A rental firm supplies trucks to warehouses that store pallets in high racks, with aisles too narrow for a truck to turn in. Its customers can't find enough drivers. It needs a driverless three-way forklift for very narrow aisles, which sets down and picks up pallets on its left, on its right and ahead. A person must be able to step aboard and drive it by hand.

Each unit moves to new sites, gets knocked, and comes back for a short overhaul. Wearing parts must therefore be renewable with ordinary workshop tools, and bought parts must be standard ones. This is a middle-priced truck of its kind, and time out of service matters more than purchase price.

The maker is a steel fabricator that also assembles trucks. The volume doesn't pay for press tools or casting dies.

| Need | Target or limit |
|---|---|
| Rated load | 1,600 kg at 600 mm load centre; the maker states how it falls with height |
| Lift | 10 m |
| Aisle | 1,800 mm clear between rack faces |
| Doorways on site | 3,600 mm clear height |
| Pallets | 1,200 mm deep, 1,000 mm wide |
| Fork mounting | ISO 2328 class 2A, so that the firm can swap forks |
| Travel speed, loaded | at least 1.8 m/s |
| Lifting speed, loaded | at least 0.2 m/s |
| Work between charges | 7 h, at the firm's 48 V docks |
| Air temperature | -10 to 45 °C |
| Mass, ready for work | at most 8,000 kg |
| Safety | ISO 3691-4; any stop input halts travel and all load movement |
| Volume | 150 a year |

## Design

**A pallet across an 1,800 mm aisle**

The pallet's diagonal is √(1,200² + 1,000²) = 1,562 mm, so it can be turned inside the aisle, but the truck can't. The head has to do the work. Telescopic forks would reach both racks, but they can't pick up ahead, and they don't take ISO 2328 forks. I choose a boom that traverses across the truck, with forks that swivel 180° at its tip.

The boom travels 1,300 mm, from 650 mm left of centre to 650 mm right. The fork tips stand 1,397 mm from the swivel axis, so with the boom fully left they end 747 mm right of centre. The legs are 1,548 mm wide over their rubbing pads, which leaves 126 mm on each side. If the boom stays at its end while the turn begins, the pallet's corner swings to 834 mm and clears the rack face by 66 mm.

**Ten metres through a 3,600 mm doorway**

Three sets of rails, counting the fixed one, would need strokes of 3,333 mm. With 745 mm of overlap the rails would be 4,078 mm long, which is too tall. Four sets with 2,500 mm strokes, the first of them free lift, close to 3,477 mm over the top screws. I keep the remaining 123 mm for ramps and door frames.

Two plungers outside the outer rails push the second stage, and leaf chains pull the third and the inner one. I estimate the stages at 695, 400 and 555 kg and the head at 1,040 kg. The rams then carry (695 + 2 × 400 + 3 × 3,195) × 9.81 = 109 kN. Two 60 mm plungers do that at 192 bar; 50 mm ones would need 277 bar. A 60 mm plunger standing 2,530 mm out of its barrel buckles at about 206 kN with pinned ends, against 59 kN at 210 bar.

Two more 60 mm plungers raise the carriage 2:1 for the free lift. They need only 92 bar, so they always move first. All four plungers displace 21 L, and the tank holds about 41 L.

Fore and aft, the worst case is forks ahead. The load alone then puts 1,600 × 9.81 × 2.0 m = 31.4 kN m into the mast, or 120 MPa in two 150 × 48 × 18 channels. The head's own moment and the flanges' bending under the rollers must still be added.

**Holding the load out sideways**

This case sets the design. At full reach the load's centre is 1,447 mm from the truck's centre, which makes 22.7 kN m, and the head adds about 5. The carriage passes this to the inner rails through twin side rollers 735 mm apart, at about 38 kN per twin. Eccentric bushes set them 0.4 mm from the rail. The rails are weak in this direction, so ties and foot webs join each moving stage into a frame, and the second and third have head webs too. Shimmed bronze strips take the thrust at the rail heads.

The boom feels 1,600 × 9.81 × 0.797 = 12.5 kN m about its own length. Its carrying rollers stand 96 mm apart and would see 130 kN. Instead, one upright shaft carries a pinion on each of two racks 520 mm apart, so the boom can't tilt unless the shaft twists. Each rack takes 24 kN. The shaft carries 1.44 kN m, about 82 MPa in its 44 mm squares and a little more where their corners are turned off. The pinions overhang their bearings by 47.5 mm, which adds about 74 MPa of bending in the 55 mm bearing seats. Shaft, racks and pinions are 42CrMo4. The teeth's root and contact stresses and the squares' fatigue have still to be worked out.

The traverse motor gives 5 kN at the racks. Starting 2,220 kg at 0.4 m/s² takes 0.9 kN, which leaves about 4 kN for friction and for the mast's lean. Starting the swivel at 15°/s in half a second takes about 750 N m, and the actuator gives 2,000.

**One driven wheel**

At my heavier mass estimate of 6,950 kg plus the load, rolling takes 8,550 × 9.81 × 0.02 = 1.7 kN. The drive gives 500 / 0.19 = 2.6 kN continuously at 2.0 m/s.

A drive on a hinged arm would lose wheel load in one direction of braking. Mine slides upright on two 50 mm posts under four springs. I assume nine working turns of 12 mm wire. Each spring then gives about 3.2 kN, so the wheel carries near 14.7 kN with the unit's own weight. Scrubbing it round on the spot takes about 0.6 × 14,700 × 0.165 / 4 = 364 N m, and the steering gives 500. Where the wheel drops 10 mm into a dip, its load falls to about 10.4 kN, and the full 7.6 kN of braking would make it slip. The brake must be set below the grip measured in such a dip on a dusty floor. Even 45 N m gives 45 × 24 / 0.19 = 5.7 kN, against 0.6 × 10.4 = 6.2 kN at a guessed friction, and the posts' own friction takes some of that. The longer stop needs longer scanner fields.

The posts wear, so they are screwed in. Full braking puts 7.6 × 0.425 / 2 = 1.6 kN m into the foot of each. An M12 screw pulls with about 38 kN, and under a flat foot it would hold 38 × 0.025 = 0.95 kN m at most. Each post therefore stands 73 mm deep in a socket welded under the deck, and the screw only keeps it there. With the screw out, the post is drawn up through the drive's carrier.

**Power, hoses and stopping**

The lithium battery holds 48 V × 600 Ah = 28.8 kWh. It rolls out to the right behind a hatch, and steel ballast fills the bay beyond it.

Six hoses and cables climb to the inner stage. They run over a pulley on the second stage and floating pulleys on the third. These move along the third stage half as fast as the inner stage does, so the lines keep their length. The pulleys bend them to radii of 55 mm or more. A drag chain leads the head's lines on to the boom.

The console's stop button is 792 mm in from the bumper's edge, too far for someone behind the truck. A second one therefore looks out through the rear door, and one stands on each mast post, all 1,200 to 1,344 mm up. The series of four stop buttons, the pedal, three scanners and the bumper edge each have their own two-channel lead to a safety controller. It drops the main contactor and a relay that feeds every valve, so the brake closes and the rams hold.

**Made from plate, and taken apart again**

At 150 a year the chassis, mast and boom are plate, bar, tube and channel, cut and welded with fillets. Bearing seats that must line up are machined after welding. Covers are bent sheet with plates laid on where a pressing would have had a bead. The console is ABS formed over a simple tool, so its skirt leans 3°.

What wears is screwed on or bought: hardened guide tracks, running strips, the drive's guide posts, racks, bronze strips, rollers, bearings and forks. The carrying rollers use only the front 28 mm of each 55 mm running strip, so its seven M8 screws stand behind them. The load tyres are bonded, so a worn load wheel is exchanged whole, once its bogie's pin is drawn. The exception is the mast rails, which are welded.

The chassis is welded and painted first. Then come the bogies, and the drive from below. The outer mast is bolted on, the stages are lowered into it, and the finished head goes in from above. Controllers, battery, covers and guard follow.

**Check**

- Rated load: met up to 5.5 m only. By my estimate it falls to 1,100 kg at 8 m and at most 750 kg at 10 m, because of the side thrust and the lean. The controller keeps this chart by oil pressure and fork height.
- Lift: met, 4 × 2,500 mm = 10 m.
- Aisle: met low down, with 126 mm a side. At the top it is marginal. I estimate 155 mm of lean at 10 m, which leaves the traverse frame 11 mm from the rack face. There the controller stops the traverse about 100 mm short to set a pallet flush, and neighbouring pallets mustn't stand proud. This has to be tested. Less lean would take more overlap, and so a taller closed mast. Instead, the 750 kg at 10 m must fall until the frame's gap exceeds the measured sway.
- Pallets: met only where they may stand 53 mm proud of the rack face, as they do where the mast doesn't lean. Beside such a pallet the legs have 73 mm, and the corner of a turning pallet has 13 mm. The controller bars loaded turns there, at the cost of a trip out of the aisle. Can the customers accept the 53 mm? The controller lifts a floor pallet above the leg scanner, 162 mm high, before it draws it in.
- Doorway: met, 3,477 mm.
- Fork mounting: met, with class 2A lips. A standard fork must be grooved and tapped for its tip photocell.
- Travel speed: met, 2.0 m/s against 1.8. Stopping distance and grip are to be tested.
- Lifting speed: met by calculation, 3 × 87 mm/s = 0.26 m/s against 0.2. The rams take 109 kN × 0.087 m/s = 9.5 kW of the pump motor's 12.8 kW.
- Seven hours: to be tested. The battery allows 4.1 kW on average, but only if run empty; the truck's average draw must be calculated first.
- Temperature: missed for charging below freezing; the rest is to be tested. Below freezing the pump needs cold-store oil. Lithium iron phosphate cells mustn't be charged below 0 °C, and the model's battery has no heater, so a heated one must be specified.
- Mass: met. I aim at 6,185 kg; my heavier estimate is 6,950 kg, 765 over that aim but under the limit of 8,000 kg.
- Driving by hand: missed on headroom. There is a standing place, with controls and a dead-man pedal, but only 2,182 - 355 = 1,827 mm from mat to roof bars, where ISO 6055 asks for 1,880 mm. The guard must rise by at least 53 mm.
- Safety: the circuit stops travel and shuts every valve, and the stop buttons at the rear and on both sides of the mast are within reach from the floor. Stability, the load wheels' bearings with the load fully out to one side, chain strength against the supplier's breaking load, and ISO 3691-4 are to be tested.
- Renewable parts: missed for the mast rails, which are welded; met for tracks, running strips, guide posts, racks, bronze strips, rollers, bearings and forks, and for the load tyres by exchanging whole wheels. How worn rails are exchanged has to be worked out. Would an exchange mast do?
- Bought parts: chains, screws and the bearings with catalogue numbers are standard. Whether the mast rollers, the slewing ring, the rams and the drive unit are stock items must be asked of suppliers.
- Knocks and short overhauls: not shown. The bumper and legs need an impact sum, and the overhaul a timed trial.
- Price: not costed, which must be done before release.

The model that follows has no remedy for worn mast rails. Release waits for that answer, and for the changes, sums, tests and settings named above.

design.py (build123d, millimetres) builds the pieces and their assembly, and ends with product, the parts list, where each made piece names the folder of its shop programs. Its other words: bodies: what moves as one, the first standing still; joins: how the copies of a body hold; joints: a tree, each at 0 in the pose drawn; stops: copies that meet at the end of a range; couples: gears, screws, belts and cables; rolls: how it runs on the floor; springs: their two ends; cables: drawn only; order: each copy with the way it comes from, and how far; show: about six seconds of the product at work; along: threaded on before the wire is fixed; carries: the load of its use; yearly: how many are made in a year; spec: the ratings, loads, sizes and flows of such a product; drives: what moves each axis; tools: tool points with their payload; tolerances: datums, sizes and fits that matter, by piece. Part 1 of 7:

FILE: design.py
"""Driverless three-way forklift for very narrow aisles: 1,600 kg rated load, 10 m lift.

x runs to the truck's right, y forward from the body's rear, z up from the floor.
Plates are drawn in the coordinates of their weldment, with their thickness from zero.
"""

import math
from functools import cache

from build123d import *


# ---------------------------------------------------------------- chassis
BODY_X, REAR, WALL = 545, -15, 8
INSIDE_X, INSIDE_Y = BODY_X - WALL, REAR + WALL
LEFT_CORNER, RIGHT_CORNER = 120, 50
SILL_LEFT, SILL_RIGHT, SKIRT_Z, BODY_TOP = -415, 485, 70, 1293
BASE_Z, BASE_T = 50, 90
BASE_TOP = BASE_Z + BASE_T
LEG_EDGE = [(572, 350), (699, 915), (740, 1605)]
LEG_X, LEG_Y = LEG_EDGE[-1]
CHEEK_T, WHEEL_ROOM, LEG_TIP, LEG_TOP = 20, 169, 2066, 160
WHEEL_X = LEG_X - WHEEL_ROOM / 2
BEAM_X = LEG_X - WHEEL_ROOM - CHEEK_T
LOAD_WHEEL_D, LOAD_WHEEL_W, HUB_D, AXLE_D = 140, 127, 110, 30
LOAD_AXLES = (1824, 1976)
WHEEL_BEARING = (AXLE_D, 72, 19)  # 6306
BOGIE_Y, BOGIE_Z, BOGIE_T, BOGIE_ROCK, WHEEL_SPACER = sum(LOAD_AXLES) / 2, 126, 15, 3, 5
BOGIE_X, BOGIE_TUBE, BOGIE_BUSH = LOAD_WHEEL_W / 2 + WHEEL_SPACER, (42, WHEEL_ROOM - 0.6), (AXLE_D + 0.1, 34, 30)
BOGIE_AXLE_HOLE, BOGIE_END = AXLE_D + 0.1, 32
FRONT_BEAM, FRONT_BEAM_Z, SHELF_PLATE_T = (200, 80, 8), 95, 6
LEG_SCANNER = (0, BOGIE_Y + FRONT_BEAM[0] / 2 + 42, FRONT_BEAM_Z - FRONT_BEAM[1] / 2 + 22)
SEAT_TIGHT = 0.03  # M7 seats of outer rings and m6 journals
GUARD_T, GUARD_SCREWS = 8, [(1765, 100), (2030, 75)]
STRIP_T = 6
BULKHEAD_Y, BULKHEAD_T = 405, 15
FRONT_Y, FRONT_T, FRONT_TOP = 905, 50, 1050
BAY_Y = BULKHEAD_Y + BULKHEAD_T
SHELF_Z, SHELF_T = 840, 10
SHELF_TOP = SHELF_Z + SHELF_T
DASH_Y, COWL_T = 922, 20
BALLAST_T = 140
PARTITION = [(140, INSIDE_Y), (176, 45), (176, BULKHEAD_Y)]
FLOOR_Z, FLOOR_T, MAT_T = 341, 6, 8
FLOOR_TOP = FLOOR_Z + FLOOR_T
PEDAL, PEDAL_SCREWS = (274, 335), [(-75, 0), (75, 0)]
FLOOR_MAT = [(146, REAR + 1), (SILL_RIGHT - 3, REAR + 1), (SILL_RIGHT - 3, INSIDE_Y + 3), (INSIDE_X - 3, INSIDE_Y + 3, 40), (INSIDE_X - 3, BULKHEAD_Y - 3),
             (PEDAL[0] + 88, BULKHEAD_Y - 3), (PEDAL[0] + 88, PEDAL[1] - 68, 6), (185, PEDAL[1] - 68), (185, 42)]
HIP_PAD = [(38, 672, 8), (400, 672, 8), (400, 1025, 8), (38, 1025, 8)]
DECK_Z, DECK_T = 400, 25
DECK_TOP, SILL_CABLE_HOLE = DECK_Z + DECK_T, (-345, 62)
WALL_SHAPE = [(REAR, SKIRT_Z), (350, SKIRT_Z), (350, BASE_TOP), (966, BASE_TOP), (978, 840), (1000, 862), (1040, 890), (1040, FRONT_TOP),
              (965, 1060, 30), (935, 1308), (880, 1310), (330, 1328, 1500), (125, 1300), (REAR, 1300)]

# ---------------------------------------------------------------- covers
SKIN, BRACKET_T, TUBE_WALL, BAR_WALL = 3, 5, 5, 4
HATCH_Y, HATCH_Z, SEAM = (424, 897), (178, 835), 3
HAND_HOLE = [(578, 833), (596, 864, 8), (721, 864, 8), (739, 833), (721, 783, 8), (596, 783, 8)]
VENT = (654, 1073)
VENT_SLOTS = [(-159, -142, 0), (-126, -46, 0), (-33, -16, 0), (16, 33, 0), (46, 126, 0), (142, 159, 0), (-96, -20, 20), (20, 96, 20), (-96, -20, -20), (20, 96, -20)]
VENT_SLOPE = -0.09
HATCH_MAGNETS, HATCH_TONGUES_Y = [(500, 817), (820, 817)], (540, 700)
LEVER_KNOB, LEVER_TIP, LEVER_HOLES, LEVER_GAP, LEVER_BUSH_D = (940, 245), (728, 189), [(778, 158), (794, 158)], 3.5, 14
DOOR_X, DOOR_Z = (-410, 137), (329, 1290)
DOOR_AXIS, HINGE_Z = (-402, -5), (520, 1120)
LATCH = (-23, 992)
DOOR_STOP = (117, REAR + SKIN + 2.7, LATCH[1])
BUMPER_Z, BUMPER_T = 92, 20
BUMPER_SCREWS = [(123, 138), (286, 138)]
SCANNER_AT, SCANNER_SHELF, SCANNER_FOOT = (50, -80), 118, 40
SCANNER_SCREWS = [(-33, -33), (33, 33)]
SCANNER_BRACKET_SCREWS = [(-10, 185), (110, 185)]
CHARGE_SCREWS = [(-140, 195), (-285, 218)]
STEP_SENSOR, SILL_CABLE = (86, 308), (50, 150)
GRAB_T, GRAB_SCREWS, ARMREST = 10, [(62, 1195), (245, 1185)], (150, 1195)
CONSOLE_T, CONSOLE_DRAFT, CONSOLE_TOP, CONSOLE_FLOOR = 4, 3, 1400, 1332
CONSOLE_X, CONSOLE_STEP, CONSOLE_EDGE, CONSOLE_GAP = 535, 385, 12, 1.5
CONSOLE_SCREWS_Y, CONSOLE_SCREW_Z = (130, 342), 1338
CONSOLE_FRONT_SCREW, SLEEVE_D = (440, 1310), 11
STEERING_WHEEL, LEVERS, LIFT_LEVER, STOP_BUTTON, DISPLAY = (-50, 205), [(22, 545), (92, 520)], (150, 585), (200, 648), (420, 560)
KEY_SWITCH = (260, 470)
CONTROLS = [STEERING_WHEEL, *LEVERS, LIFT_LEVER, STOP_BUTTON, DISPLAY, KEY_SWITCH]
CONTROL_SCREW_GAP = 22
CONTROL_PLATE_T, CONSOLE_POSTS = 4, [(x, BULKHEAD_Y + BULKHEAD_T / 2) for x in (-140, 60, 340)]
CONTROL_PLATE_Z = CONSOLE_FLOOR - CONSOLE_T - CONTROL_PLATE_T
STOP_REACH, STOP_Z, STOP_HOLE = 90, 1200, 72  # of the stop buttons that are reached from the floor
REAR_STOP = (PARTITION[1][0] - STOP_REACH, 110)

# ---------------------------------------------------------------- drive and castors
DRIVE_Y, DRIVE_D, DRIVE_W = 199, 380, 165
STEER_MODULE, RING_TEETH, STEER_TEETH, BACKLASH = 3, 104, 18, 0.25
STEER_X = -STEER_MODULE * (RING_TEETH + STEER_TEETH) / 2
RING_Z, RING_T, SLEW_T = 450, 30, 40
ROCKER_Z, ROCKER_T = RING_Z + RING_T + SLEW_T, 30
ROCKER_TOP = ROCKER_Z + ROCKER_T
RING_BORE, RING_CIRCLE, SLEW_CIRCLE, WHEEL_CIRCLE, BRAKE_CIRCLE = 200, 225, 282, 130, 140
RING_PILOT, SLEW_PILOT, PILOT_H, PILOT_PLAY = 206, 258, 5, 0.05
STEER_PILOT, STEER_SHAFT_D, STEER_KEY = 50, 25, (8, 7, 28)
STEER_SCREWS = [(0, 62), (-62, 0), (0, -62)]
MOTOR_TOP, BRAKE_H, ENCODER_SCREWS = 800, 55, [(-35, 0), (35, 0)]
GUIDE_POSTS, GUIDE_POST_D, POST_SOCKET = [(-220, 70), (-220, 330)], 50, (80, 60, 12)  # the socket's outside, length and floor
SLEEVE_Z, GUIDE_SLEEVE, GUIDE_BUSH = 445, (70, 245), (GUIDE_POST_D + 0.3, 55, 40)
SPRING_POSTS, SPRING_POST_HOLE = [(x, y) for x in (110, -110) for y in (40, 358)], 38
SPRING_D, SPRING_WIRE, SPRING_FITTED, SPRING_FREE, WHEEL_TRAVEL = 72, 12, 150, 180, 10
CASTOR_X, CASTOR_Y, CASTOR_TRAIL, CASTOR_D, CASTOR_W, CASTOR_TOP = 382, 195, 45, 204, 76, 262
CASTOR_SCREWS = [(x, y) for x in (-75, 75) for y in (-55, 55)]
CASTOR_PAD_T = 30

# ---------------------------------------------------------------- power and control
PUMP_AT, PUMP_SCREWS = (-400, 235), [(x, y) for x in (-95, 95) for y in (-95, 95)]
PUMP_MOTOR_H = 355
SAE_PILOT, SAE_SCREWS = 82.55, [(-53.2, 0), (53.2, 0)]  # SAE A flange, of the pump and the traverse motor
TRACK_YS, TRACK_H, TRACK_SCREWS_X = (500, 820), 42, (-360, 460)
BATTERY_X, BATTERY_Y, BATTERY_TOP, BATTERY_LOCK_X = (-380, 490), (432, 890), 798, 510
TANK_X, TANK_Y, TANK_H = (-510, -215), (440, 880), 340
TANK_SCREWS = [(x, y) for x in (-523, -202) for y in (500, 740)]
FILLER, RETURN_FILTER, SUCTION = (-440, 700), (-290, 690), (-420, 500)
SUCTION_THREAD, SUCTION_HOSE = 33, 36  # M33 x 2 and DN25
MANIFOLD_AT, VALVE_SCREWS = (-105, 760), [(-48, -58), (48, 58)]
PLATE_T = 10
PLATE_TOP = SHELF_TOP + PLATE_T
PLATE_SCREWS = [(-165, 445), (372, 441), (-165, 625), (365, 692)]
CABLE_WINDOW = (395, 500, 595, 690)
INVERTERS, INVERTER_SCREWS = [(100, 560), (280, 560)], [(x, y) for x in (-72, 72) for y in (-106, 106)]
INVERTER_TERMINALS = [(-48, -70), (0, -70), (48, -70), (-30, 70), (30, 70)]  # U, V, W, B-, B+
INVERTER_H = 85
PORTS_X, PORT_Y, PORT_Z = (-42, -14, 14, 42), 88, 45
STEER_CONTROLLER, CONVERTER, MODULE_SCREWS = (70, 790), (190, 790), [(-42, -64), (42, 64)]
CONTACTOR, FUSE, BRANCH_FUSES, FOOT_SCREWS = (315, 790), (430, 790), [(381, 790), (485, 790)], [(0, -50), (0, 50)]
CHARGE_CONTACTOR, CHARGE_FUSE, VALVE_RELAY = (425, 510), (505, 510), (-12, 790)
BATTERY_PLUG, PLUG_POLES = (432, 640), [(-17, 0), (17, 0)]
BOARD_SUPPLY, BOARD_COILS, BOARD_INPUTS = (-48, 0), [(x, -35) for x in (-33, -11, 11, 33)], [(x, 35) for x in (-33, -11, 11, 33)]
BOARD_ENCODERS, PLUG_H = [(50, -12), (50, 12)], 8
COILS = [(-25, -25), (25, 25), (25, -25), (-25, 25)]
TRANSDUCER, TRANSDUCER_H = COILS[3], 62
BOARD_SIZE, BOARD_T, BOARD_HOLES, SPACER_H = (120, 90), 1.6, [(x, y) for x in (-55, 55) for y in (-40, 40)], 10
LIFT_BOARD, HEAD_BOARD = (-85, 530), (0, 2290)
FAN_SCREWS = [(-52.5, -52.5), (52.5, 52.5)]

# ---------------------------------------------------------------- mast
STROKE = 2500  # of the free lift and of each of three moving stages, 10 m in all
RAIL_Y, RAIL_DEPTH, RAIL_FLANGE, RAIL_WALL = 1385, 150, 48, 18
RAIL_BACK, RAIL_FRONT = RAIL_Y - RAIL_DEPTH / 2, RAIL_Y + RAIL_DEPTH / 2
STAGE_X = [475 - (RAIL_FLANGE + 4) * k for k in range(5)]  # outer faces of the four stages and of the carriage
OUTER_X, CARRIAGE_X = STAGE_X[0], STAGE_X[4]
OUTER_RAIL_L, STAGE_Z, STAGE_RAIL_L = 3250, 170, 3245
STAGE_TOP = STAGE_Z + STAGE_RAIL_L
STAGE_ROLLERS, CARRIAGE_ROLLERS, INNER_RAIL_Z = (205, 855), (217, 748), 70
ROLLER_D, ROLLER_W, ROLLER_BORE, STUB_COLLAR, STUB_SPIGOT = 113.3, 28, 45, 3.4, 24
ROLLER_SHIM, WEAR_SHIM = 2.3, 0.5  # chosen to each welded stage, so that 0.3 is left at a roller's face and 0.5 at a strip
SIDE_ROLLER, THRUSTS_Z, CROSS_T, HORN_R, PANEL_T, PANELS_Z = (35, 80, 29), (115, 850), 25, 37, 12, (357, 791)  # NUTR 3580
THRUST_X, ECCENTRIC, ECCENTRIC_D, ECCENTRIC_L = STAGE_X[3] - RAIL_WALL - SIDE_ROLLER[1] / 2 - 0.4, 2, 50, CROSS_T + 0.6
CARRIAGE_STOP_Z = THRUSTS_Z[1] - ECCENTRIC + HORN_R + STROKE + 12
CROSS_HOLES = [[(x, z) for x in (-210, 210) for z in levels] for levels in ((175, 270), (765, 795))]  # the cross plates are screwed to the mill by them
POST_Y, POST_W, POST_T, POST_Z, CAP_Z, CAP_T = 1110, 90, 40, 175, 3360, 25
MID_TIE_Y, MID_TIE_Z, MID_TIE_H = 1040, 885, 160
MAST_BOLTS = [(x, 965) for x in (-400, -200, 200, 400)]
SHOE_X, SHOE_H, SHOE_BOLTS = 600, 120, [(560, 1310), (545, 1475)]
GUSSET_T, FLANK_T, COLLAR_Z, COLLAR_T = 15, 20, 1020, 40
FLANK_RIB_Z, FLANK_RIB, SHOE_EYE, SHOE_EYE_D, SHOE_EYE_DEPTH = 945, (220, 40, 15), (1410, 58), 50, 2
TIE_H, ANCHOR_TIE_Z, TOP_TIE_Y, GUIDE_R = 120, 2735, 1068, 50
TOP_TIE_Z = CAP_Z - TIE_H - 15
POST_HEAD_Z, POST_ARM_Z, ANCHOR_TIE_T, CAP_HAUNCH = 2640, 2715, 70, (215, 1100)
STAGE_TIES_Z, STAGE_TIE_H, TIE_T, HEAD_TIE_T, TIE_LEG = (205, 800, 1200, 2185, 2740, 3192), 110, 30, 48, 40
DEEP_TIE_T, THIRD_TIE_T, RAIL_RECESS, FOOT_WEB_W, FOOT_WEB_T, LONG_AXLE_WAY = 50, 36, 100, 540, 6, 42
MIDDLE_TIE_Z, HEAD_TIE_Z, HEAD_CHEEK_T, AXLE_WAY, BRIDGE_Y = STAGE_TIES_Z[3], 3158, 30, 32, (1105, 1170)
INNER_TIES_Z, INNER_TIE_H, INNER_TIE_T = (220, 740, 1180, 2165, 2720, 3260), 150, 20
STIFFENER_W, STIFFENER_T, PACKING_T = 140, 15, 3
STIFFENER_FRONT = RAIL_FRONT + PACKING_T + STIFFENER_T
WEAR_Z, WEAR_L, WEAR_T, WEAR_SCREWS = 3320, 120, 3, [(-35, 0), (35, 0)]
FLANGE_TIPS = [way * (RAIL_DEPTH - RAIL_WALL) / 2 for way in (-1, 1)]
TOP_PLATE_T = 50
# Leaf chains: the radius that the pins run on, the plates' height, the width, and the sheave's width and bore. Each tread is five pitches or more
CHAIN_A, CHAIN_B, FREE_CHAIN = (57, 18, 58, 70, 35), (45, 12, 37, 50, 25), (75, 23, 21, 30, 25)  # BL 688, BL 488 and BL 822
CHAIN_A_X, CHAIN_B_X, SHEAVE_CHEEK_T = 165, 88, 15
SHEAVE_A, SHEAVE_B = (1140, 3340), (1227, 3355)
SHEAVE_A_Y, SHEAVE_B_Y = SHEAVE_A[0], SHEAVE_B[0]
LUG_H, ANCHOR_SET, NUT_H, MAIN_NUT_H = 40, 25, 14.8, 18
MAIN_ANCHOR, ANCHOR = (20, 170, 60, 26), (16, 100, 50, 22)  # thread, shank, head and its thickness
# The lines up the mast: their place on the second stage's pulley, their diameter, and the side and tier of their floating pulley
MAST_LINES = [(-38, 13, -1, 0), (-22, 13, -1, 1), (-4, 17, -1, 2), (16, 17, 1, 2), (31, 8, 1, 1), (41, 5, 1, 0)]
PULLEY_R, PULLEY_W, PULLEY_PLAY, CLAMP_REACH, RISER_NOTCH = 62, 94, 2, 10, (62, 22)
FLOAT_X, FLOAT_Y, FLOAT_TIERS = 217, 1271, [(59, 13, 1620), (75, 13, 1775), (93, 17, 1965)]  # pitch radius, groove and height
ROPE_PULLEY, ROPE_EYES_Z, LANE, FLOAT_STUB_D = (35, 4, 1880), (3285, 3335), 21, 25
FLOAT_RAIL_Y, FLOAT_RAIL_Z, FLOAT_RAIL_H, FLOAT_PLATE_T = SHEAVE_B_Y + TIE_T / 2, (1240, 3262), 12, 6
FLOAT_PLATE_Y, SLIDER_SCREWS = FLOAT_RAIL_Y + FLOAT_RAIL_H, [(x, FLOAT_TIERS[2][2]) for x in (-15, 15)]
FLOAT_STUB_L, LINE_CLAMPS_Z = FLOAT_Y + LANE / 2 - FLOAT_PLATE_Y - FLOAT_PLATE_T, (STAGE_TIES_Z[0] + STAGE_TIE_H + 10, 300)
MAIN_X, MAIN_Z, MAIN_L, MAIN_D, MAIN_ROD = 548, 555, 2830, 75, 60
FREE_X, FREE_Y, FREE_Z, FREE_L, FREE_D, FREE_ROD = 360, 1530, 470, 1400, 80, 60
FREE_COLLAR_Z, CROSSHEAD_Z, FREE_SHEAVE_Z, CROSSHEAD_CHEEK = 1695, 1890, 2025, 14
FREE_PITCH_R, CROSSHEAD_HALF = FREE_CHAIN[0], FREE_CHAIN[3] / 2 + LANE + CROSSHEAD_CHEEK
FLANK_HOSE, FREE_PORT_X, FREE_HOSES_Y = (1255, 620), FREE_X + 28, [FREE_Y + way * (FREE_CHAIN[3] + LANE) / 2 for way in (-1, 1)]
REEL = (297, 2478)
REEL_Y, REEL_T = 1156, 40
REEL_WIRE, EYE_H = (REEL[0] - 62, REEL_Y + REEL_T / 2), 36
HEIGHT_WIRE = (-545, 1548)
HEIGHT_SCREWS = [(-60, 0), (60, 0)]
HOOD_SCREWS = [(1385, 240), (1480, 240)]
LAMP_AT, LAMP_ARM_Z, MAST_CAMERA = (635, 1450), 1965, (625, 1385)
MIRROR_Z = (2010, 1910)

# ---------------------------------------------------------------- traverse
FRAME_X, FRAME_Y, END_T = 722, 1595, 12
BEAM_W, BEAM_H, BEAMS_Z = 75, 100, (270, 790)
BEAM_FRONT = FRAME_Y + BEAM_W
TRACK_W, TRACK_DEPTH, TRACK_WALL, RUNNING_STRIP = 93, 45, 15, (55, 8)
STRIP_SCREWS = [(215 * k, -41.5) for k in range(-3, 4)]  # from the beam's front edge, behind the rollers' path
GUIDE_Y = FRAME_Y + TRACK_W / 2
TRACK_BOLTS_X, TRACK_BOLT_Y = [100 * k + 50 for k in range(-7, 7)], FRAME_Y + BEAM_W / 2
GUIDE_D, GUIDE_W, GUIDE_X, GUIDE_STUD, STUD_L, STUD_THREAD = 62, 28, 48, 24, 49.5, 25  # NUKR 62
GUIDE_COLLAR, GUIDE_GRIP, GUIDE_NUT_ROOM = 28, 26, 50  # the eccentric collar of NUKRE 62
END_SCREWS = [(FRAME_Y + BEAM_W / 2, z + dz) for z in BEAMS_Z for dz in (25, 75)]
BUFFER, BUFFER_D, BUFFER_L = (1642, 472), 50, 40
TRAY_Z = 502
RACK_MODULE, PINION_TEETH, MOTOR_TEETH, RACK_W, RACKS_Z = 5, 24, 18, 50, (295, 815)
RACK_BACK, RACK_GAPS, RACK_SCREWS_X, RACK_PINS_X = 38, 45, [200 * k for k in range(-3, 4)], (-100, 100)
PINION_R, RACK_PITCH = RACK_MODULE * PINION_TEETH / 2, math.pi * RACK_MODULE
SHAFT_Y = BEAM_FRONT + RACK_BACK + PINION_R
ORBIT_Y = SHAFT_Y + RACK_MODULE * (PINION_TEETH + MOTOR_TEETH) / 2
SHAFT_BEARING, SQUARE, SQUARE_PLAY, SQUARE_RUNOUT, PINION_BOSS = (55, 100, 25), 44, 0.06, 10, 10  # 22211
BLOCK_T, BLOCKS_Z, BLOCK_SCREW_X, BLOCK_PIN_X, BLOCK_PIN = 40, (355, 765), 63, 43, (10, 40)
SHAFT_END = (RACKS_Z[1] + RACK_W - RACKS_Z[0]) / 2 - 1
SHAFT_MIDDLE = (RACKS_Z[1] + RACK_W + RACKS_Z[0]) / 2
ORBIT_SHOULDER, ORBIT_L = RACKS_Z[1] + 3 - BLOCKS_Z[1], 165
ORBIT_SHAFT_D, MOTOR_KEY, MOTOR_KEY_Z, BLOCK_BORE = 25, (8, 7, 32), ORBIT_SHOULDER + 21, 88
TRAVERSE, ENCODER_MAGNET = 1300, (6, 3)

# ---------------------------------------------------------------- boom, swivel and forks
BOOM_X, BOOM_HALF, BOOM_T, BOOM_BACK, BOOM_FRONT = -620, 100, 15, 1712, 2465
BOOM_DECK_T, LOWER_DECK_Z, UPPER_DECK_Z, HEAD_Z, BOOM_TOP = 40, 180, 500, 940, 990
UPPER_DECK_TOP = UPPER_DECK_Z + BOOM_DECK_T
ROLLER_PLATE_T, BOOM_CHEEK_T, COVER_BACK = 40, 5, 1915
WEB_T, WEB_LEADS_Z = 25, 368
WEBS_Y = (1875, BOOM_FRONT - WEB_T)
CARRYING_Z = (BEAMS_Z[0] + BEAM_H + RUNNING_STRIP[1] + GUIDE_D / 2, BEAMS_Z[1] - RUNNING_STRIP[1] - GUIDE_D / 2 - 0.3)
COVER_LINE = [(2422, BOOM_TOP + SKIN), (2688, 745), (2688, 545)]
COVER_SIDE_SCREW, COVER_TOP_SCREWS = (1936, 540), [(-55, 1715), (55, 1715)]
HEAD_VALVES, HEAD_CABLE_HOLE = (0, 2090), (0, 2410)
SCANNER_LEAD = (-12, HEAD_CABLE_HOLE[1])
FRONT_SCANNER_Y, SCANNER_TRAY_Z, TRAY_WEB_Y, TRAY_SCREWS = 2535, 23, 2470, [(-40, 2425), (40, 2425)]
SWIVEL_Y, SWIVEL_D, HOUSING_D, HOUSING_CIRCLE, FLANGE_D, FLANGE_T = 2585, 80, 145, 170, 192, 15
SWIVEL_BEARING, SEAT_DEPTH, SLIDING_FIT = (SWIVEL_D, 125, 29), 20, 0.02  # 32016
CONE_TOP = UPPER_DECK_TOP - SEAT_DEPTH + SWIVEL_BEARING[2]
CONE_BOTTOM = LOWER_DECK_Z + SEAT_DEPTH - SWIVEL_BEARING[2]
SPIGOT_D, SPIGOT_Z, SPIGOT_TOP, SWIVEL_KEY = 60, CONE_TOP + 22, CONE_TOP + 130, (18, 11, 90)
SWIVEL_KEY_Z, LOCK_NUT_H = SPIGOT_TOP - 53, 18
ACTUATOR_Z, ACTUATOR_H = UPPER_DECK_TOP + FLANGE_T, 200
HUBS_Z, HUB_H, HUB_HALF, HUB_FACE, HUB_SCREW_Y = (280, 455), 50, 60, 106, 22  # the carrier stands off far enough to lie beside the boom
CARRIER_HALF, CARRIER_Z, CARRIER_H, LIP_T, LIP_H, CARRIER_T = 392, 91, 407, 16, 13, 25  # ISO 2328 class 2A
CARRIER_FACE = HUB_FACE + CARRIER_T + LIP_T
CARRIER_WINDOW = [(105, 172, 15), (228, 188, 15), (255, 395, 15), (128, 375, 25)]
FORK_L, FORK_W, FORK_T, FORK_Z, FORK_TOP, FORK_SPREAD, FORK_TIP, FORK_TAPER = 1200, 122, 50, 15, 540, 764, 14, 600
FORK_Y = (FORK_SPREAD - FORK_W) / 2
FORK_CORNER, FORK_LOCK_X, HOOK_TOP, PHOTOCELL_X = 25, -26, 530, 1215
FORK_PLACES = [FORK_Y - 75 * k for k in range(3)]
LEAD_GROOVE, LEAD_GROOVE_Z, LEAD_GROOVE_X, GROOVE_CUTTER = (6, 5), 58, (140, 1160), 40
SWITCH_SCREWS_Z, FLAP_SCREWS_Z, SWITCH_REACH = (215, 345), (255, 305), 130
PAYLOAD, LOAD_CENTRE = 1600, 600

# ---------------------------------------------------------------- overhead guard
GUARD_X, GUARD_POST_Y, GUARD_LEAN, GUARD_POST, ARM_T = 530, 842, 4, (40, 80), 12
GUARD_FOOT_T, GUARD_FOOT_SCREWS = 20, [(435, 815), (462, 902), (510, 902)]
GUARD_POST_H, ROOF_Z, BAR = 909, 2232, 50
GUARD_POST_L = GUARD_POST_H / math.cos(math.radians(GUARD_LEAN))
HARNESS_X, HARNESS_Z, HARNESS_HOLE, TOWER_LEAD = GUARD_X - GUARD_POST[0] / 2, ROOF_Z - 29, 20, (800, 2160)
BOX_BARS_Y, ROOF_BARS_Y = (25, 178), (336, 520, 700)
BOX_X, BOX_Y, BOX_TOP, BOX_HOLES = (-350, 505), 203, 2660, [(-250, 102), (430, 102)]
BOX_SCREWS = [(x, y) for y in BOX_BARS_Y for x in (-300, 450)]
LID_SCREWS, LID_LOCK = [(-180, 125), (330, 125)], (59, 2291)
MARKER, MARKER_SCREWS = (103, 2448), [(-35, -15), (35, 15)]
TAIL_LAMP, TAIL_SCREWS = (343, 2431), [(x, z) for x in (-34, 34) for z in (-31, 31)]
BEACON, LIDAR, LIDAR_Z, LIDAR_LEAD_Z = (79, 102), (71, 294), 2665, 2630
LIDAR_SCREWS, LIDAR_BRACKET_SCREWS = [(-40, 0), (40, 0)], [(26, 2605), (116, 2605)]
COMPUTER, SAFETY_PLC, NETWORK_SWITCH = (-170, 2450), (140, 2440), (350, 2440)
CLINCH_HOLE, STANDOFF_L, RIVET_NUT = 8.7, 12, (8, 11, 15)
COMPUTER_SCREWS = [(x, z) for x in (-122, 122) for z in (-60, 60)]
TOWER, TOWER_Z, TOWER_W, TOWER_SCREWS_Z = (-562, 835), 2090, 40, (2115, 2205)
TOWER_SCREW_Y = 805
VESA, SCREEN_LEAD_Z = 75, ROOF_Z - BAR - 6
SCREEN, SCREEN_TILT, SCREEN_ARM_T = (-138, ROOF_BARS_Y[0] - VESA / 2, 1935), 11, 25

# ---------------------------------------------------------------- screws; all go in with medium thread lock
PITCH = {3: 0.5, 4: 0.7, 5: 0.8, 6: 1, 8: 1.25, 10: 1.5, 12: 1.75, 14: 2, 16: 2, 20: 2.5, 24: 1.5, 33: 2}
CORE = {3: 2.5, 4: 3.3, 5: 4.2, 6: 5, 8: 6.8, 10: 8.5, 12: 10.2, 14: 12, 16: 14, 20: 17.5, 24: 22.5, 33: 31}
CLEAR = {3: 3.4, 4: 4.5, 5: 5.5, 6: 6.6, 8: 9, 10: 11, 12: 13.5, 14: 15.5, 16: 17.5, 20: 22}
KEY_IN_SHAFT, KEY_IN_HUB = {8: 4, 18: 7}, {8: 3.3, 18: 4.4}  # DIN 6885 depths, by width
CAP, BUTTON, SUNK, GRUB, HEXAGON = "ISO4762", "ISO7380", "ISO10642", "ISO4026", "ISO4017"
SCREWS = {
    "Wheel guard screw": (SUNK, 10, 25), "Load axle set screw": (GRUB, 8, 16), "Castor screw": (CAP, 12, 35), "Bumper screw": (BUTTON, 8, 16), "Pedal screw": (BUTTON, 6, 12),
    "Bracket screw": (BUTTON, 6, 12), "Scanner screw": (CAP, 4, 45), "Charging contact screw": (BUTTON, 6, 16), "Grab plate screw": (BUTTON, 6, 16),
    "Console screw": (BUTTON, 8, 20), "Control screw": (BUTTON, 5, 16),
    "Wheel bolt": (CAP, 14, 35), "Ring gear screw": (CAP, 10, 90), "Slewing ring screw": (CAP, 10, 50), "Steering motor screw": (CAP, 10, 30),
    "Brake screw": (CAP, 8, 70), "Encoder screw": (CAP, 4, 12), "Spring cap screw with thread lock": (CAP, 16, 60), "Guide post screw": (CAP, 12, 35), "Pinion screw with thread lock": (CAP, 8, 20),
    "Pump screw": (CAP, 12, 35), "Gear pump screw": (CAP, 10, 30), "Track screw": (CAP, 12, 35), "Battery lock screw": (CAP, 12, 35), "Tank screw": (CAP, 8, 12), "Valve screw": (CAP, 8, 100),
    "Plate screw": (CAP, 8, 20), "Controller screw": (CAP, 6, 16), "Board screw": (CAP, 3, 6), "Fan screw": (CAP, 4, 45),
    "Mast bolt": (SUNK, 20, 100), "Shoe bolt": (CAP, 20, 150), "Cylinder screw": (CAP, 12, 60), "Plunger screw": (CAP, 12, 70), "Crosshead screw": (CAP, 12, 55),
    "Pulley rail screw": (SUNK, 6, 16), "Pulley stub screw": (SUNK, 6, 16), "Slider screw": (BUTTON, 6, 12), "Side roller screw": (BUTTON, 8, 16),
    "Wear strip screw": (SUNK, 4, 12), "Carriage stop screw": (CAP, 16, 16), "Axle set screw": (GRUB, 8, 16), "Eccentric set screw": (GRUB, 8, 12), "Reel screw": (BUTTON, 10, 50), "Height encoder screw": (CAP, 6, 16), "Hood screw": (BUTTON, 6, 12),
    "Rack screw": (SUNK, 10, 90), "Traverse track screw": (SUNK, 12, 35), "Running strip screw": (SUNK, 8, 25), "End plate screw": (SUNK, 12, 35), "Block screw": (SUNK, 12, 60), "Shaft screw with thread lock": (CAP, 12, 25), "Traverse motor screw": (CAP, 12, 35),
    "Tray screw": (CAP, 8, 16), "Housing screw": (CAP, 10, 50), "Carrier screw": (CAP, 16, 50), "Fork lock screw": (HEXAGON, 10, 55), "Pallet switch screw": (CAP, 8, 50), "Flap screw": (BUTTON, 5, 12),
    "Cover screw": (BUTTON, 6, 12), "Guard screw": (CAP, 16, 40), "Box screw": (BUTTON, 8, 16), "Lid screw": (BUTTON, 6, 12), "Lamp screw": (BUTTON, 3, 16),
    "Beacon screw": (BUTTON, 5, 12), "Lidar screw": (BUTTON, 6, 12), "Computer screw": (CAP, 6, 16), "Tower screw": (CAP, 6, 50), "Screen screw": (CAP, 4, 40),
}
# hole, bore and length
GROMMETS = {"Small grommet": (16, 8, BRACKET_T + SKIN), "Grommet": (HARNESS_HOLE, 17, 5), "Bar grommet": (HARNESS_HOLE, 17, BAR), "Large grommet": (50, 44, 5)}

RIGHT, LEFT, AHEAD, BACK, UP, DOWN = (1, 0, 0), (-1, 0, 0), (0, 1, 0), (0, -1, 0), (0, 0, 1), (0, 0, -1)
PLAN, SIDE, FACE = Plane.XY, Plane.YZ, Plane.XZ  # FACE looks backward, so a negative extrusion runs forward
SIDES = (-1, 1)
ADD, CUT, KEEP = Mode.ADD, Mode.SUBTRACT, Mode.INTERSECT
STANDING = (Align.CENTER, Align.CENTER, Align.MIN)


# ================================================================ sketches and features

def outline(plane, *corners):
    """A closed outline through corners (u, v), or (u, v, radius) where they are round."""
    with BuildSketch(plane) as sketch:
        Polygon(*[corner[:2] for corner in corners], align=None)
        for u, v, radius in [corner for corner in corners if len(corner) > 2]:
            fillet(sketch.vertices().sort_by_distance((u, v, 0))[0], radius)
    return sketch.sketch


def rectangle(plane, u0, u1, v0, v1, radius=0):
    return outline(plane, *[(u, v, radius) if radius else (u, v) for u, v in ((u0, v0), (u1, v0), (u1, v1), (u0, v1))])


def circles(plane, d, *centres):
    with BuildSketch(plane) as sketch:
        with Locations(*centres):
            Circle(d / 2)
    return sketch.sketch


def slots(plane, width, *ends):
    """Round-ended slots, each between two centres."""
    with BuildSketch(plane) as sketch:
        for (u0, v0), (u1, v1) in ends:
            with Locations(((u0 + u1) / 2, (v0 + v1) / 2)):
                SlotCenterToCenter(math.hypot(u1 - u0, v1 - v0), width, rotation=math.degrees(math.atan2(v1 - v0, u1 - u0)))
    return sketch.sketch


def folded(plane, thickness, radius, *path):
    """The section of a bent sheet: path is one face, the metal lies to its left, radius is inside each bend."""
    points = [Vector(*point) for point in path]
    ways = [(b - a).normalized() for a, b in zip(points, points[1:])]
    near, far = [], []
    for point, a, b in zip(points, ways[:1] + ways, ways + ways[-1:]):
        across = point + Vector(-a.Y - b.Y, a.X + b.X) * (thickness / (1 + a.dot(b)))
        turn = a.cross(b).Z
        radii = () if abs(turn) < 1e-9 else (radius + thickness, radius) if turn > 0 else (radius, radius + thickness)
        near.append((point.X, point.Y, *radii[:1]))
        far.append((across.X, across.Y, *radii[1:]))
    return outline(plane, *near, *far[::-1])


def gear(module, teeth):
    """Involute teeth of 20 degrees with hobbed roots, and one tooth on +x."""
    pitch, flank, step = module * teeth / 2, math.radians(20), 2 * math.pi / teeth
    base, root, tip = pitch * math.cos(flank), pitch - 1.25 * module, pitch + module
    form = math.hypot(base, max(pitch * math.sin(flank) - 1.25 * module / math.sin(flank), 0.4 * module))
    involute = lambda r: math.tan(angle := math.acos(base / r)) - angle
    # half the angle of a tooth at the radius r, on its flank and on its root curve
    half = lambda r: (math.pi * module / 2 - BACKLASH) / (2 * pitch) + involute(pitch) - involute(r)
    hob_tip = math.pi * module / 4 + BACKLASH / 2 - 1.25 * module * math.tan(flank)
    rounding = lambda r: 0.15 * module * ((form - r) / (form - root)) ** 4
    foot = lambda r: step / 2 - math.acos(root / r) + (math.sqrt(r * r - root * root) + rounding(r) - hob_tip) / pitch
    at = lambda r, angle: Vector(r * math.cos(angle), r * math.sin(angle))
    curves = [[(r, foot(r)) for r in [root + (form - root) * share for share in (0, 0.06, 0.22, 0.55)]] + [(form, half(form))],
              [(r, half(r)) for r in [form + (tip - form) * share for share in (0, 0.25, 0.6, 1)]]]
    with BuildSketch() as sketch:
        edges = []
        for middle in [k * step for k in range(teeth)]:
            edges += [Edge.make_spline([at(r, middle + side * angle) for r, angle in curve]) for side in SIDES for curve in curves]
            edges += [Edge.make_three_point_arc(at(r, centre - angle), at(r, centre), at(r, centre + angle))
                      for r, centre, angle in ((tip, middle, half(tip)), (root, middle + step / 2, step / 2 - foot(root)))]
        make_face(edges)
    return sketch.sketch


def symmetric(*half):
    """The corners of a right half, followed by those of the left."""
    return [*half, *[(-corner[0], *corner[1:]) for corner in half[::-1]]]


def around(centre, offsets):
    return [(centre[0] + u, centre[1] + v) for u, v in offsets]


def both_sides(points):
    return [(side * u, v) for side in SIDES for u, v in points]


def bolt_circle(d, count, start=0):
    return [(d / 2 * math.cos(angle), d / 2 * math.sin(angle)) for angle in [math.radians(start + 360 * k / count) for k in range(count)]]


def aim(at, way):
    """The place at a point whose z axis looks along way."""
    return Plane(origin=at, z_dir=way).location


def block(x0, x1, y0, y1, z0, z1, mode=ADD):
    with Locations((x0, y0, z0)):
        Box(x1 - x0, y1 - y0, z1 - z0, align=Align.MIN, mode=mode)


def rod(at, way, d, length, mode=ADD):
    with Locations(aim(at, way)):
        Cylinder(d / 2, length, align=STANDING, mode=mode)


def turned(*profile, mode=ADD):
    """A body of revolution about z, from corners (radius, z)."""
    revolve(outline(FACE, *profile), Axis.Z, mode=mode)


def drilled(at, way, d, depth):
    """A blind hole that ends in the drill's point."""
    rod(at, way, d, depth, CUT)
    with Locations(aim(Vector(at) + Vector(way) * depth, way)):
        Cone(d / 2, 0, 0.3 * d, align=STANDING, mode=CUT)


def tapped(at, way, d, depth, pitches=3):
    """A blind thread, with its core hole some pitches deeper."""
    rod(at, way, d, depth, CUT)
    drilled(at, way, CORE[d], depth + pitches * PITCH[d])


def countersunk(at, way, d, depth):
    """A hole for an ISO 10642 screw."""
    rod(at, way, CLEAR[d], depth, CUT)
    with Locations(aim(at, way)):
        Cone(1.12 * d, 0, 1.12 * d, align=STANDING, mode=CUT)


def keyway(bore, key, z0, z1):
    """A DIN 6885 keyway on +x of a hub's bore."""
    width = key[0]
    block(0, bore / 2 + KEY_IN_HUB[width], -width / 2, width / 2, z0, z1, CUT)


def key_seat(shaft, key, z):
    """A DIN 6885 seat on +x of a shaft."""
    width, height, length = key
    extrude(slots(SIDE.offset(key_floor(shaft, key)), width, ((0, z - (length - width) / 2), (0, z + (length - width) / 2))), height, mode=CUT)


def key_floor(shaft, key):
    return shaft / 2 - KEY_IN_SHAFT[key[0]]


# ================================================================ screw circles

WHEEL_BOLTS, BRAKE_SCREWS = bolt_circle(WHEEL_CIRCLE, 5), bolt_circle(BRAKE_CIRCLE, 3)
RING_SCREWS, SLEW_SCREWS = bolt_circle(RING_CIRCLE, 8, 22.5), bolt_circle(SLEW_CIRCLE, 6, 30)
HOUSING_SCREWS = bolt_circle(HOUSING_CIRCLE, 6)
CONTROL_SCREWS = [(x, y + way * CONTROL_SCREW_GAP) for x, y in CONTROLS for way in SIDES]


# ================================================================ standard parts

@cache
def make_screw(standard, d, length):
    head = {CAP: {3: 5.5, 4: 7, 5: 8.5, 6: 10, 8: 13, 10: 16, 12: 18, 14: 21, 16: 24, 20: 30}, BUTTON: {3: 5.7, 5: 9.5, 6: 10.5, 8: 14, 10: 17.5}}.get(standard, {}).get(d, 2.24 * d) / 2
    top = {CAP: d, BUTTON: 0.55 * d}.get(standard, 0)
    crown = {CAP: [(d / 2, 0), (head, 0), (head, 0.9 * d), (head - 0.1 * d, d)],
             BUTTON: [(d / 2, 0), (head, 0), (head, 0.08 * d), (0.9 * head, 0.22 * d), (0.4 * head, top)],
             SUNK: [(d / 2, -0.62 * d), (head, 0)], GRUB: [(d / 2, 0)]}[standard]
    with BuildPart() as p:
        turned((0, -length), (d / 2 - 0.4, -length), (d / 2, 0.4 - length), *crown, (0, top))
        extrude(outline(PLAN.offset(top), *bolt_circle(0.9 * d if standard == CAP else 0.6 * d, 6)), -0.45 * d, mode=CUT)
    return p.part


def make_hexagon_screw(d, length):
    with BuildPart() as p:
        extrude(outline(PLAN, *bolt_circle(1.6 * d / math.cos(math.radians(30)), 6)), 0.64 * d)
        turned((0, -length), (d / 2 - 0.6, -length), (d / 2, 0.6 - length), (d / 2, 0), (0, 0))
    return p.part


def make_nut(d, flats, height):
    with BuildPart() as p:
        extrude(outline(PLAN, *bolt_circle(flats / math.cos(math.radians(30)), 6)), height)
        rod((0, 0, 0), UP, d, height, CUT)
    return p.part


def make_ring(bore, outside, width):
    """A plain bought ring: a bearing's ring, a seal, a bush or a washer."""
    with BuildPart() as p:
        turned((bore / 2, 0), (outside / 2, 0), (outside / 2, width), (bore / 2, width))
    return p.part


def make_inner_ring(bore, outside, width):
    return make_ring(bore, bore + 0.32 * (outside - bore), width)


def make_outer_ring(bore, outside, width):
    return make_ring(bore + 0.32 * (outside - bore) + 0.1, outside, width)


def make_key(width, height, length):
    """DIN 6885 A, lying along z on the face x = 0."""
    with BuildPart() as p:
        extrude(slots(SIDE, width, ((0, (width - length) / 2), (0, (length - width) / 2))), height)
    return p.part


def make_dowel(d, length):
    with BuildPart() as p:
        turned((0, 0), (0.4 * d, 0), (d / 2, 0.1 * d), (d / 2, length - 0.1 * d), (0.4 * d, length), (0, length))
    return p.part


def make_clinch_nut():
    with BuildPart() as p:
        turned((3, -0.9), (CLINCH_HOLE / 2, -0.9), (CLINCH_HOLE / 2, 0), (5.5, 0), (5.5, 4), (3, 4))
    return p.part


def make_grommet(hole, bore, length):
    """Its rim stands on z = 0."""
    with BuildPart() as p:
        turned((bore / 2, -length), (hole / 2 - 0.5, -length), (hole / 2 + 0.15, 1 - length), (hole / 2 + 0.15, 0), (hole / 2 + 2, 0), (hole / 2 + 2, 1.5), (bore / 2, 1.5))
    return p.part


def make_cable_clip():
    with BuildPart() as p:
        extrude(rectangle(PLAN, -6, 28, -6, 6, 3), 8)
        rod((0, 0, 0), UP, 6, 8, CUT)
    return p.part


def make_magnet(d=25, height=5):
    with BuildPart() as p:
        rod((0, 0, 0), UP, d, height)
    return p.part


def make_door_stop():
    with BuildPart() as p:
        turned((0, -3), (4.2, -3), (5, 0), (0, 0))
    return p.part


def make_eye_bolt():
    """DIN 580 M8."""
    with BuildPart() as p:
        turned((0, -13), (4, -13), (4, 0), (10, 0), (10, 6), (0, 6))
        extrude(circles(FACE, EYE_H, (0, EYE_H / 2 + 1)), 4, both=True)
        extrude(circles(FACE, 20, (0, EYE_H / 2 + 1)), 4, both=True, mode=CUT)
    return p.part


# ================================================================ chassis

def make_base_plate():
    with BuildPart() as p:
        extrude(outline(PLAN, *symmetric((200, BULKHEAD_Y), (235, LEG_EDGE[0][1]), *LEG_EDGE, (LEG_X, 1744), (LEG_X - WHEEL_ROOM, 1744), (LEG_X - WHEEL_ROOM, LEG_Y - 5, 4))), BASE_T)
        extrude(outline(PLAN, *symmetric((140, 1170, 20), (165, 1215, 20), (400, 1215, 50), (400, 1500, 50))), BASE_T, mode=CUT)  # under the mast and its lines
        for x, y in both_sides([REEL_WIRE]):
            tapped((x, y, BASE_T), DOWN, 8, 16)
        for x, y in both_sides(SHOE_BOLTS):
            tapped((x, y, BASE_T), DOWN, 20, 35)
        for x in TRACK_SCREWS_X:
            for y in TRACK_YS:
                tapped((x, y, BASE_T), DOWN, 12, 25)
        for x, y in around(HEIGHT_WIRE, HEIGHT_SCREWS):
            tapped((x, y, BASE_T), DOWN, 6, 12)
    return p.part


def make_wheel_cheek():
    with BuildPart() as p:
        extrude(outline(SIDE, (LEG_Y, 45), (LEG_TIP, 45), (LEG_TIP, 124), (1990, LEG_TOP), (1746, LEG_TOP), (LEG_Y, 152)), CHEEK_T)
        extrude(circles(SIDE, AXLE_D + 0.3, (BOGIE_Y, BOGIE_Z)), CHEEK_T, mode=CUT)
        extrude(circles(SIDE, 10, *GUARD_SCREWS), CHEEK_T, mode=CUT)
    return p.part


def make_leg_nose():
    with BuildPart() as p:
        extrude(rectangle(FACE, -WHEEL_ROOM / 2, WHEEL_ROOM / 2, 45, 124), 15)
    return p.part


def make_wheel_cover():
    with BuildPart() as p:
        extrude(rectangle(PLAN, -WHEEL_ROOM / 2, WHEEL_ROOM / 2, 1746, 1990), -8)
        for y in (LOAD_AXLES[0], LOAD_AXLES[1] - 30):
            extrude(rectangle(PLAN, -58, 58, y - 28, y + 28, 8), -8, mode=CUT)
    return p.part


def make_front_beam():
    """Ties the legs together, and shuts the bogies' pins in on their inner side."""
    with BuildPart() as p:
        extrude(box_section(SIDE, *FRONT_BEAM), BEAM_X, both=True)
    return p.part


def make_scanner_shelf():
    """Carries the scanner that looks ahead between the legs, under the raised forks"""
    with BuildPart() as p:
        extrude(outline(PLAN, (-60, -42), (60, -42), (60, 44, 10), (-60, 44, 10)), -SHELF_PLATE_T)
        extrude(circles(PLAN, 4, *SCANNER_SCREWS), -SHELF_PLATE_T, mode=CUT)
    return p.part


def make_wheel_guard(side=1):
    """Shuts the bogie's pin in, and runs along the aisle's kerb."""
    with BuildPart() as p:
        extrude(outline(SIDE, (1745, 48, 8), (LEG_TIP, 48, 8), (LEG_TIP, 120), (1990, 152), (1745, 152, 20)), side * GUARD_T)
        for y, z in GUARD_SCREWS:
            countersunk((side * GUARD_T, y, z), (-side, 0, 0), 10, GUARD_T)
    return p.part


def make_right_wheel_guard():
    return make_wheel_guard(1)


def make_left_wheel_guard():
    return make_wheel_guard(-1)


def make_rubbing_pad():
    with BuildPart() as p:
        extrude(rectangle(SIDE, 1790, 2000, 88, 135, 15), STRIP_T)
    return p.part


def make_side_strip():
    length = math.dist(*LEG_EDGE[1:])
    with BuildPart() as p:
        extrude(rectangle(SIDE, 0, length - 2, 48, 92), STRIP_T / 2, both=True)
    return p.part


def make_side_strip_tail():
    length = math.dist(*LEG_EDGE[:2])
    with BuildPart() as p:
        extrude(outline(SIDE, (8, 38), (length, 48), (length, 92), (158, 137)), STRIP_T / 2, both=True)
    return p.part


def vent_slots(plane):
    ends = [[(VENT[0] + u, VENT[1] + v + VENT_SLOPE * u) for u in (u0, u1)] for u0, u1, v in VENT_SLOTS]
    ends += [[(VENT[0], VENT[1] + way * v) for v in (14, 28)] for way in SIDES]
    return slots(plane, 8, *ends)


def make_left_wall():
    with BuildPart() as p:
        extrude(folded(PLAN, WALL, LEFT_CORNER - WALL, (-BODY_X, 1040), (-BODY_X, REAR), (SILL_LEFT, REAR)), 1400)
        extrude(outline(SIDE, *WALL_SHAPE), -BODY_X, mode=KEEP)
        extrude(circles(SIDE.offset(-BODY_X), 8, *BUMPER_SCREWS), WALL, mode=CUT)
    return p.part

def make_right_wall():
    inner = SIDE.offset(INSIDE_X)
    with BuildPart() as p:
        extrude(folded(PLAN, WALL, RIGHT_CORNER - WALL, (SILL_RIGHT, REAR), (BODY_X, REAR), (BODY_X, 1040)), 1400)
        extrude(outline(SIDE, *WALL_SHAPE), BODY_X, mode=KEEP)
        extrude(rectangle(inner, *HATCH_Y, *HATCH_Z, 4), WALL, mode=CUT)
        extrude(outline(inner, *HAND_HOLE), WALL, mode=CUT)
        extrude(vent_slots(inner), WALL, mode=CUT)
        extrude(circles(inner, 8, *BUMPER_SCREWS, LEVER_KNOB), WALL, mode=CUT)
        extrude(circles(inner, 6, *GRAB_SCREWS), WALL, mode=CUT)
        extrude(circles(inner, 4, *around(VENT, FAN_SCREWS)), WALL, mode=CUT)
    return p.part


def make_side_band():
    """The raised band of the right wall: a plate laid on, as no press tool pays here"""
    with BuildPart() as p:
        extrude(outline(SIDE, (38, 1242), (HATCH_Y[1], 1158, 90), (HATCH_Y[1], HATCH_Z[1]), (HATCH_Y[0], HATCH_Z[1]), (HATCH_Y[0], 1104, 80), (38, 1147)), SKIN)
        extrude(outline(SIDE, *HAND_HOLE), SKIN, mode=CUT)
        extrude(vent_slots(SIDE), SKIN, mode=CUT)
    return p.part


def make_sill():
    window = [(-167, 250, 8), (-145, 272, 8), (-70, 272, 8), (-43, 225, 8), (-65, 203, 8), (-140, 203, 8)]
    with BuildPart() as p:
        extrude(outline(FACE, (SILL_LEFT, SKIRT_Z), (SILL_RIGHT, SKIRT_Z), (SILL_RIGHT, FLOOR_TOP), (PARTITION[0][0], FLOOR_TOP),
                        (PARTITION[0][0], DOOR_Z[0] - SEAM), (SILL_LEFT, DOOR_Z[0] - SEAM)), -WALL)
        for side in SIDES:
            extrude(outline(FACE, *[(60 + side * x, z, r) for x, z, r in window]), -WALL, mode=CUT)
        extrude(outline(FACE, (-402, 116, 5), (-142, 116, 5), (-224, 204, 10), (-402, 204, 25)), -WALL, mode=CUT)
        extrude(rectangle(FACE, 313, 379, 100, 130, 5), -WALL, mode=CUT)
        extrude(circles(FACE, 6, *SCANNER_BRACKET_SCREWS), -WALL, mode=CUT)
        extrude(circles(FACE, 12, STEP_SENSOR), -WALL, mode=CUT)
        extrude(circles(FACE, HARNESS_HOLE, SILL_CABLE), -WALL, mode=CUT)
        extrude(circles(FACE, CLEAR[6], *CHARGE_SCREWS), -WALL, mode=CUT)
    return p.part


def make_bulkhead():
    with BuildPart() as p:
        extrude(rectangle(FACE, -INSIDE_X, INSIDE_X, BASE_TOP, BODY_TOP), -BULKHEAD_T)
        extrude(rectangle(FACE, -495, 160, 880, 1265, 25), -BULKHEAD_T, mode=CUT)  # way for hoses and cables
    return p.part


def make_front_wall():
    with BuildPart() as p:
        extrude(rectangle(FACE, -INSIDE_X, INSIDE_X, BASE_TOP, FRONT_TOP), -FRONT_T)
    return p.part


def make_mast_beam():
    depth = MID_TIE_Y - FRONT_Y - FRONT_T
    with BuildPart() as p:
        extrude(rectangle(FACE, -INSIDE_X, INSIDE_X, FRONT_TOP - MID_TIE_H, FRONT_TOP), -depth)
        for x, z in MAST_BOLTS:
            tapped((x, depth, z), BACK, 20, 36)
    return p.part


def make_dash_plate():
    with BuildPart() as p:
        extrude(rectangle(FACE, -INSIDE_X, INSIDE_X, FRONT_TOP, BODY_TOP), -WALL)
        extrude(rectangle(FACE, -160, 160, 1072, 1148, 20), -WALL, mode=CUT)  # hoses to the mast
    return p.part


def make_cowl():
    with BuildPart() as p:
        extrude(rectangle(PLAN, -INSIDE_X, INSIDE_X, 770, DASH_Y), COWL_T)
        extrude(circles(PLAN, 16, *both_sides(GUARD_FOOT_SCREWS)), COWL_T, mode=CUT)
        extrude(circles(PLAN, 28, *both_sides([(HARNESS_X, GUARD_POST_Y)])), COWL_T, mode=CUT)
    return p.part


def make_ballast():
    """Fills the battery bay beyond the battery"""
    with BuildPart() as p:
        extrude(rectangle(SIDE, BAY_Y, FRONT_Y - 20, BASE_TOP, SHELF_Z - 30), BALLAST_T)
    return p.part


def make_shelf():
    with BuildPart() as p:
        extrude(rectangle(PLAN, -INSIDE_X, INSIDE_X, BAY_Y, FRONT_Y), SHELF_T)
        extrude(rectangle(PLAN, *CABLE_WINDOW, 20), SHELF_T, mode=CUT)
        extrude(circles(PLAN, 8, *TANK_SCREWS, *PLATE_SCREWS, *around(MANIFOLD_AT, VALVE_SCREWS)), SHELF_T, mode=CUT)
        extrude(circles(PLAN, 6, *switchgear_screws()), SHELF_T, mode=CUT)
        extrude(circles(PLAN, 22, *[(x, y) for x in TRACK_SCREWS_X for y in TRACK_YS]), SHELF_T, mode=CUT)  # the driver reaches the tracks' screws through these
    return p.part


def make_castor_pad():
    with BuildPart() as p:
        extrude(outline(PLAN, (240, 110, 20), (INSIDE_X, 110), (INSIDE_X, BULKHEAD_Y), (240, BULKHEAD_Y)), CASTOR_PAD_T)
        extrude(circles(PLAN, 12, *around((CASTOR_X, CASTOR_Y), CASTOR_SCREWS)), CASTOR_PAD_T, mode=CUT)
    return p.part


def make_drive_deck():
    with BuildPart() as p:
        extrude(outline(PLAN, (-INSIDE_X, INSIDE_Y, LEFT_CORNER - WALL), (SILL_LEFT - 3, INSIDE_Y), (SILL_LEFT - 3, 12), (152, 12), (*PARTITION[1], 6), PARTITION[2], (-INSIDE_X, BULKHEAD_Y)), DECK_T)
        extrude(circles(PLAN, 336, (0, DRIVE_Y)), DECK_T, mode=CUT)
        block(100, 180, DRIVE_Y - 70, DRIVE_Y + 70, 0, DECK_T, CUT)
        extrude(circles(PLAN, 12, *around(PUMP_AT, PUMP_SCREWS)), DECK_T, mode=CUT)
        extrude(circles(PLAN, 50, SILL_CABLE_HOLE), DECK_T, mode=CUT)  # cables to the sill
        extrude(circles(PLAN, GUIDE_POST_D + SLIDING_FIT, *GUIDE_POSTS), DECK_T, mode=CUT)
    return p.part


def make_floor_plate():
    with BuildPart() as p:
        extrude(outline(PLAN, *PARTITION, (INSIDE_X, BULKHEAD_Y), (INSIDE_X, INSIDE_Y, RIGHT_CORNER - WALL)), FLOOR_T)
        extrude(circles(PLAN, 6, *around(PEDAL, PEDAL_SCREWS)), FLOOR_T, mode=CUT)
        extrude(circles(PLAN, 16, PEDAL), FLOOR_T, mode=CUT)
    return p.part


def make_partition():
    with BuildPart() as p:
        extrude(folded(PLAN, BRACKET_T, 6, *PARTITION[::-1]), BODY_TOP - FLOOR_TOP)
    return p.part


def make_floor_mat():
    with BuildPart() as p:
        extrude(outline(PLAN, *FLOOR_MAT), MAT_T)
    return p.part


def make_presence_pedal():
    """The driver stands on it to release the brake"""
    with BuildPart() as p:
        extrude(rectangle(PLAN, -85, 85, -65, 65, 8), 6)
        extrude(outline(SIDE, (-62, 6), (62, 6), (62, 26, 4), (-62, 12, 3)), 64, both=True)
        extrude(circles(PLAN, CLEAR[6], *PEDAL_SCREWS), 6, mode=CUT)
    return p.part


def make_hip_pad():
    with BuildPart() as p:
        extrude(outline(SIDE, *HIP_PAD), -10)
    return p.part


def make_grab_plate():
    """Carries the back pad, and ends in the grab handle."""
    with BuildPart() as p:
        extrude(outline(SIDE, (36, 1045, 15), (285, 1045, 60), (285, 1338, 35), (185, 1342, 20), (130, 1410, 25), (36, 1418, 20)), -GRAB_T)
        extrude(outline(SIDE, (56, 1348, 8), (152, 1348, 6), (118, 1392, 12), (56, 1396, 8)), -GRAB_T, mode=CUT)
        extrude(circles(SIDE, CLEAR[6], *GRAB_SCREWS), -GRAB_T, mode=CUT)
        extrude(circles(SIDE, 10, ARMREST), -GRAB_T, mode=CUT)
    return p.part


def make_back_pad():
    with BuildPart() as p:
        extrude(outline(SIDE, (42, 1065, 10), (105, 1065, 8), (105, 1225, 8), (195, 1225, 8), (195, 1065, 8), (275, 1065, 45), (275, 1310, 35), (42, 1310, 15)), -20)
        extrude(circles(SIDE, 22, *GRAB_SCREWS), -20, mode=CUT)
    return p.part


def make_armrest():
    """Folded down."""
    with BuildPart() as p:
        extrude(rectangle(SIDE, -38, 38, -25, 22, 6), -30)
        extrude(rectangle(SIDE.offset(-8), -22, 22, -170, 0), -22)
        extrude(outline(SIDE.offset(-6), (-50, -150, 20), (45, -150, 20), (55, -215, 30), (-20, -255, 35), (-60, -215, 20)), -50)
        rod((0, 0, 0), RIGHT, 10, GRAB_T)
    return p.part


# ---------------------------------------------------------------- door, hatch and bumper

def make_rear_door():
    (x0, x1), (z0, z1) = DOOR_X, DOOR_Z
    with BuildPart() as p:
        block(x0, x1, 0, SKIN, z0 + 2 * SKIN, z1 - 2 * SKIN)
        extrude(folded(SIDE.offset(x0), SKIN, SKIN, (22, z1), (0, z1), (0, z0), (22, z0)), x1 - x0)
        extrude(slots(FACE, 9, *[((-393, 1090 - 31 * k), (-358, 1090 - 31 * k)) for k in range(6)]), -SKIN, mode=CUT)
        extrude(rectangle(FACE, LATCH[0] - 45, LATCH[0] + 45, LATCH[1] - 31, LATCH[1] + 31, 10), -SKIN, mode=CUT)
        extrude(circles(FACE, STOP_HOLE, (REAR_STOP[0], STOP_Z)), -SKIN, mode=CUT)  # the rear stop button looks out
    return p.part


def make_hinge_lug():
    """About its pin."""
    corner, wall = (LEFT_CORNER - BODY_X - DOOR_AXIS[0], REAR + LEFT_CORNER - DOOR_AXIS[1]), INSIDE_Y - DOOR_AXIS[1]
    with BuildPart() as p:
        extrude(rectangle(PLAN, -45, corner[0], -8, 32), -12)
        rod((*corner, 0), DOWN, 2 * (LEFT_CORNER - WALL), 12, KEEP)
        extrude(outline(PLAN, (corner[0], wall), (-15, wall), (-15, 17, 3), (-6.5, 17, 3), (-6.5, -6.5, 6), (6.5, -6.5, 6), (6.5, 32, 8), (corner[0], 32)), -12)
        rod((0, 0, 0), DOWN, 6, 12, CUT)
    return p.part


def make_hinge_knuckle():
    with BuildPart() as p:
        turned((3.1, 0), (DOOR_AXIS[1] - REAR - SKIN, 0), (DOOR_AXIS[1] - REAR - SKIN, 30), (3.1, 30))
    return p.part
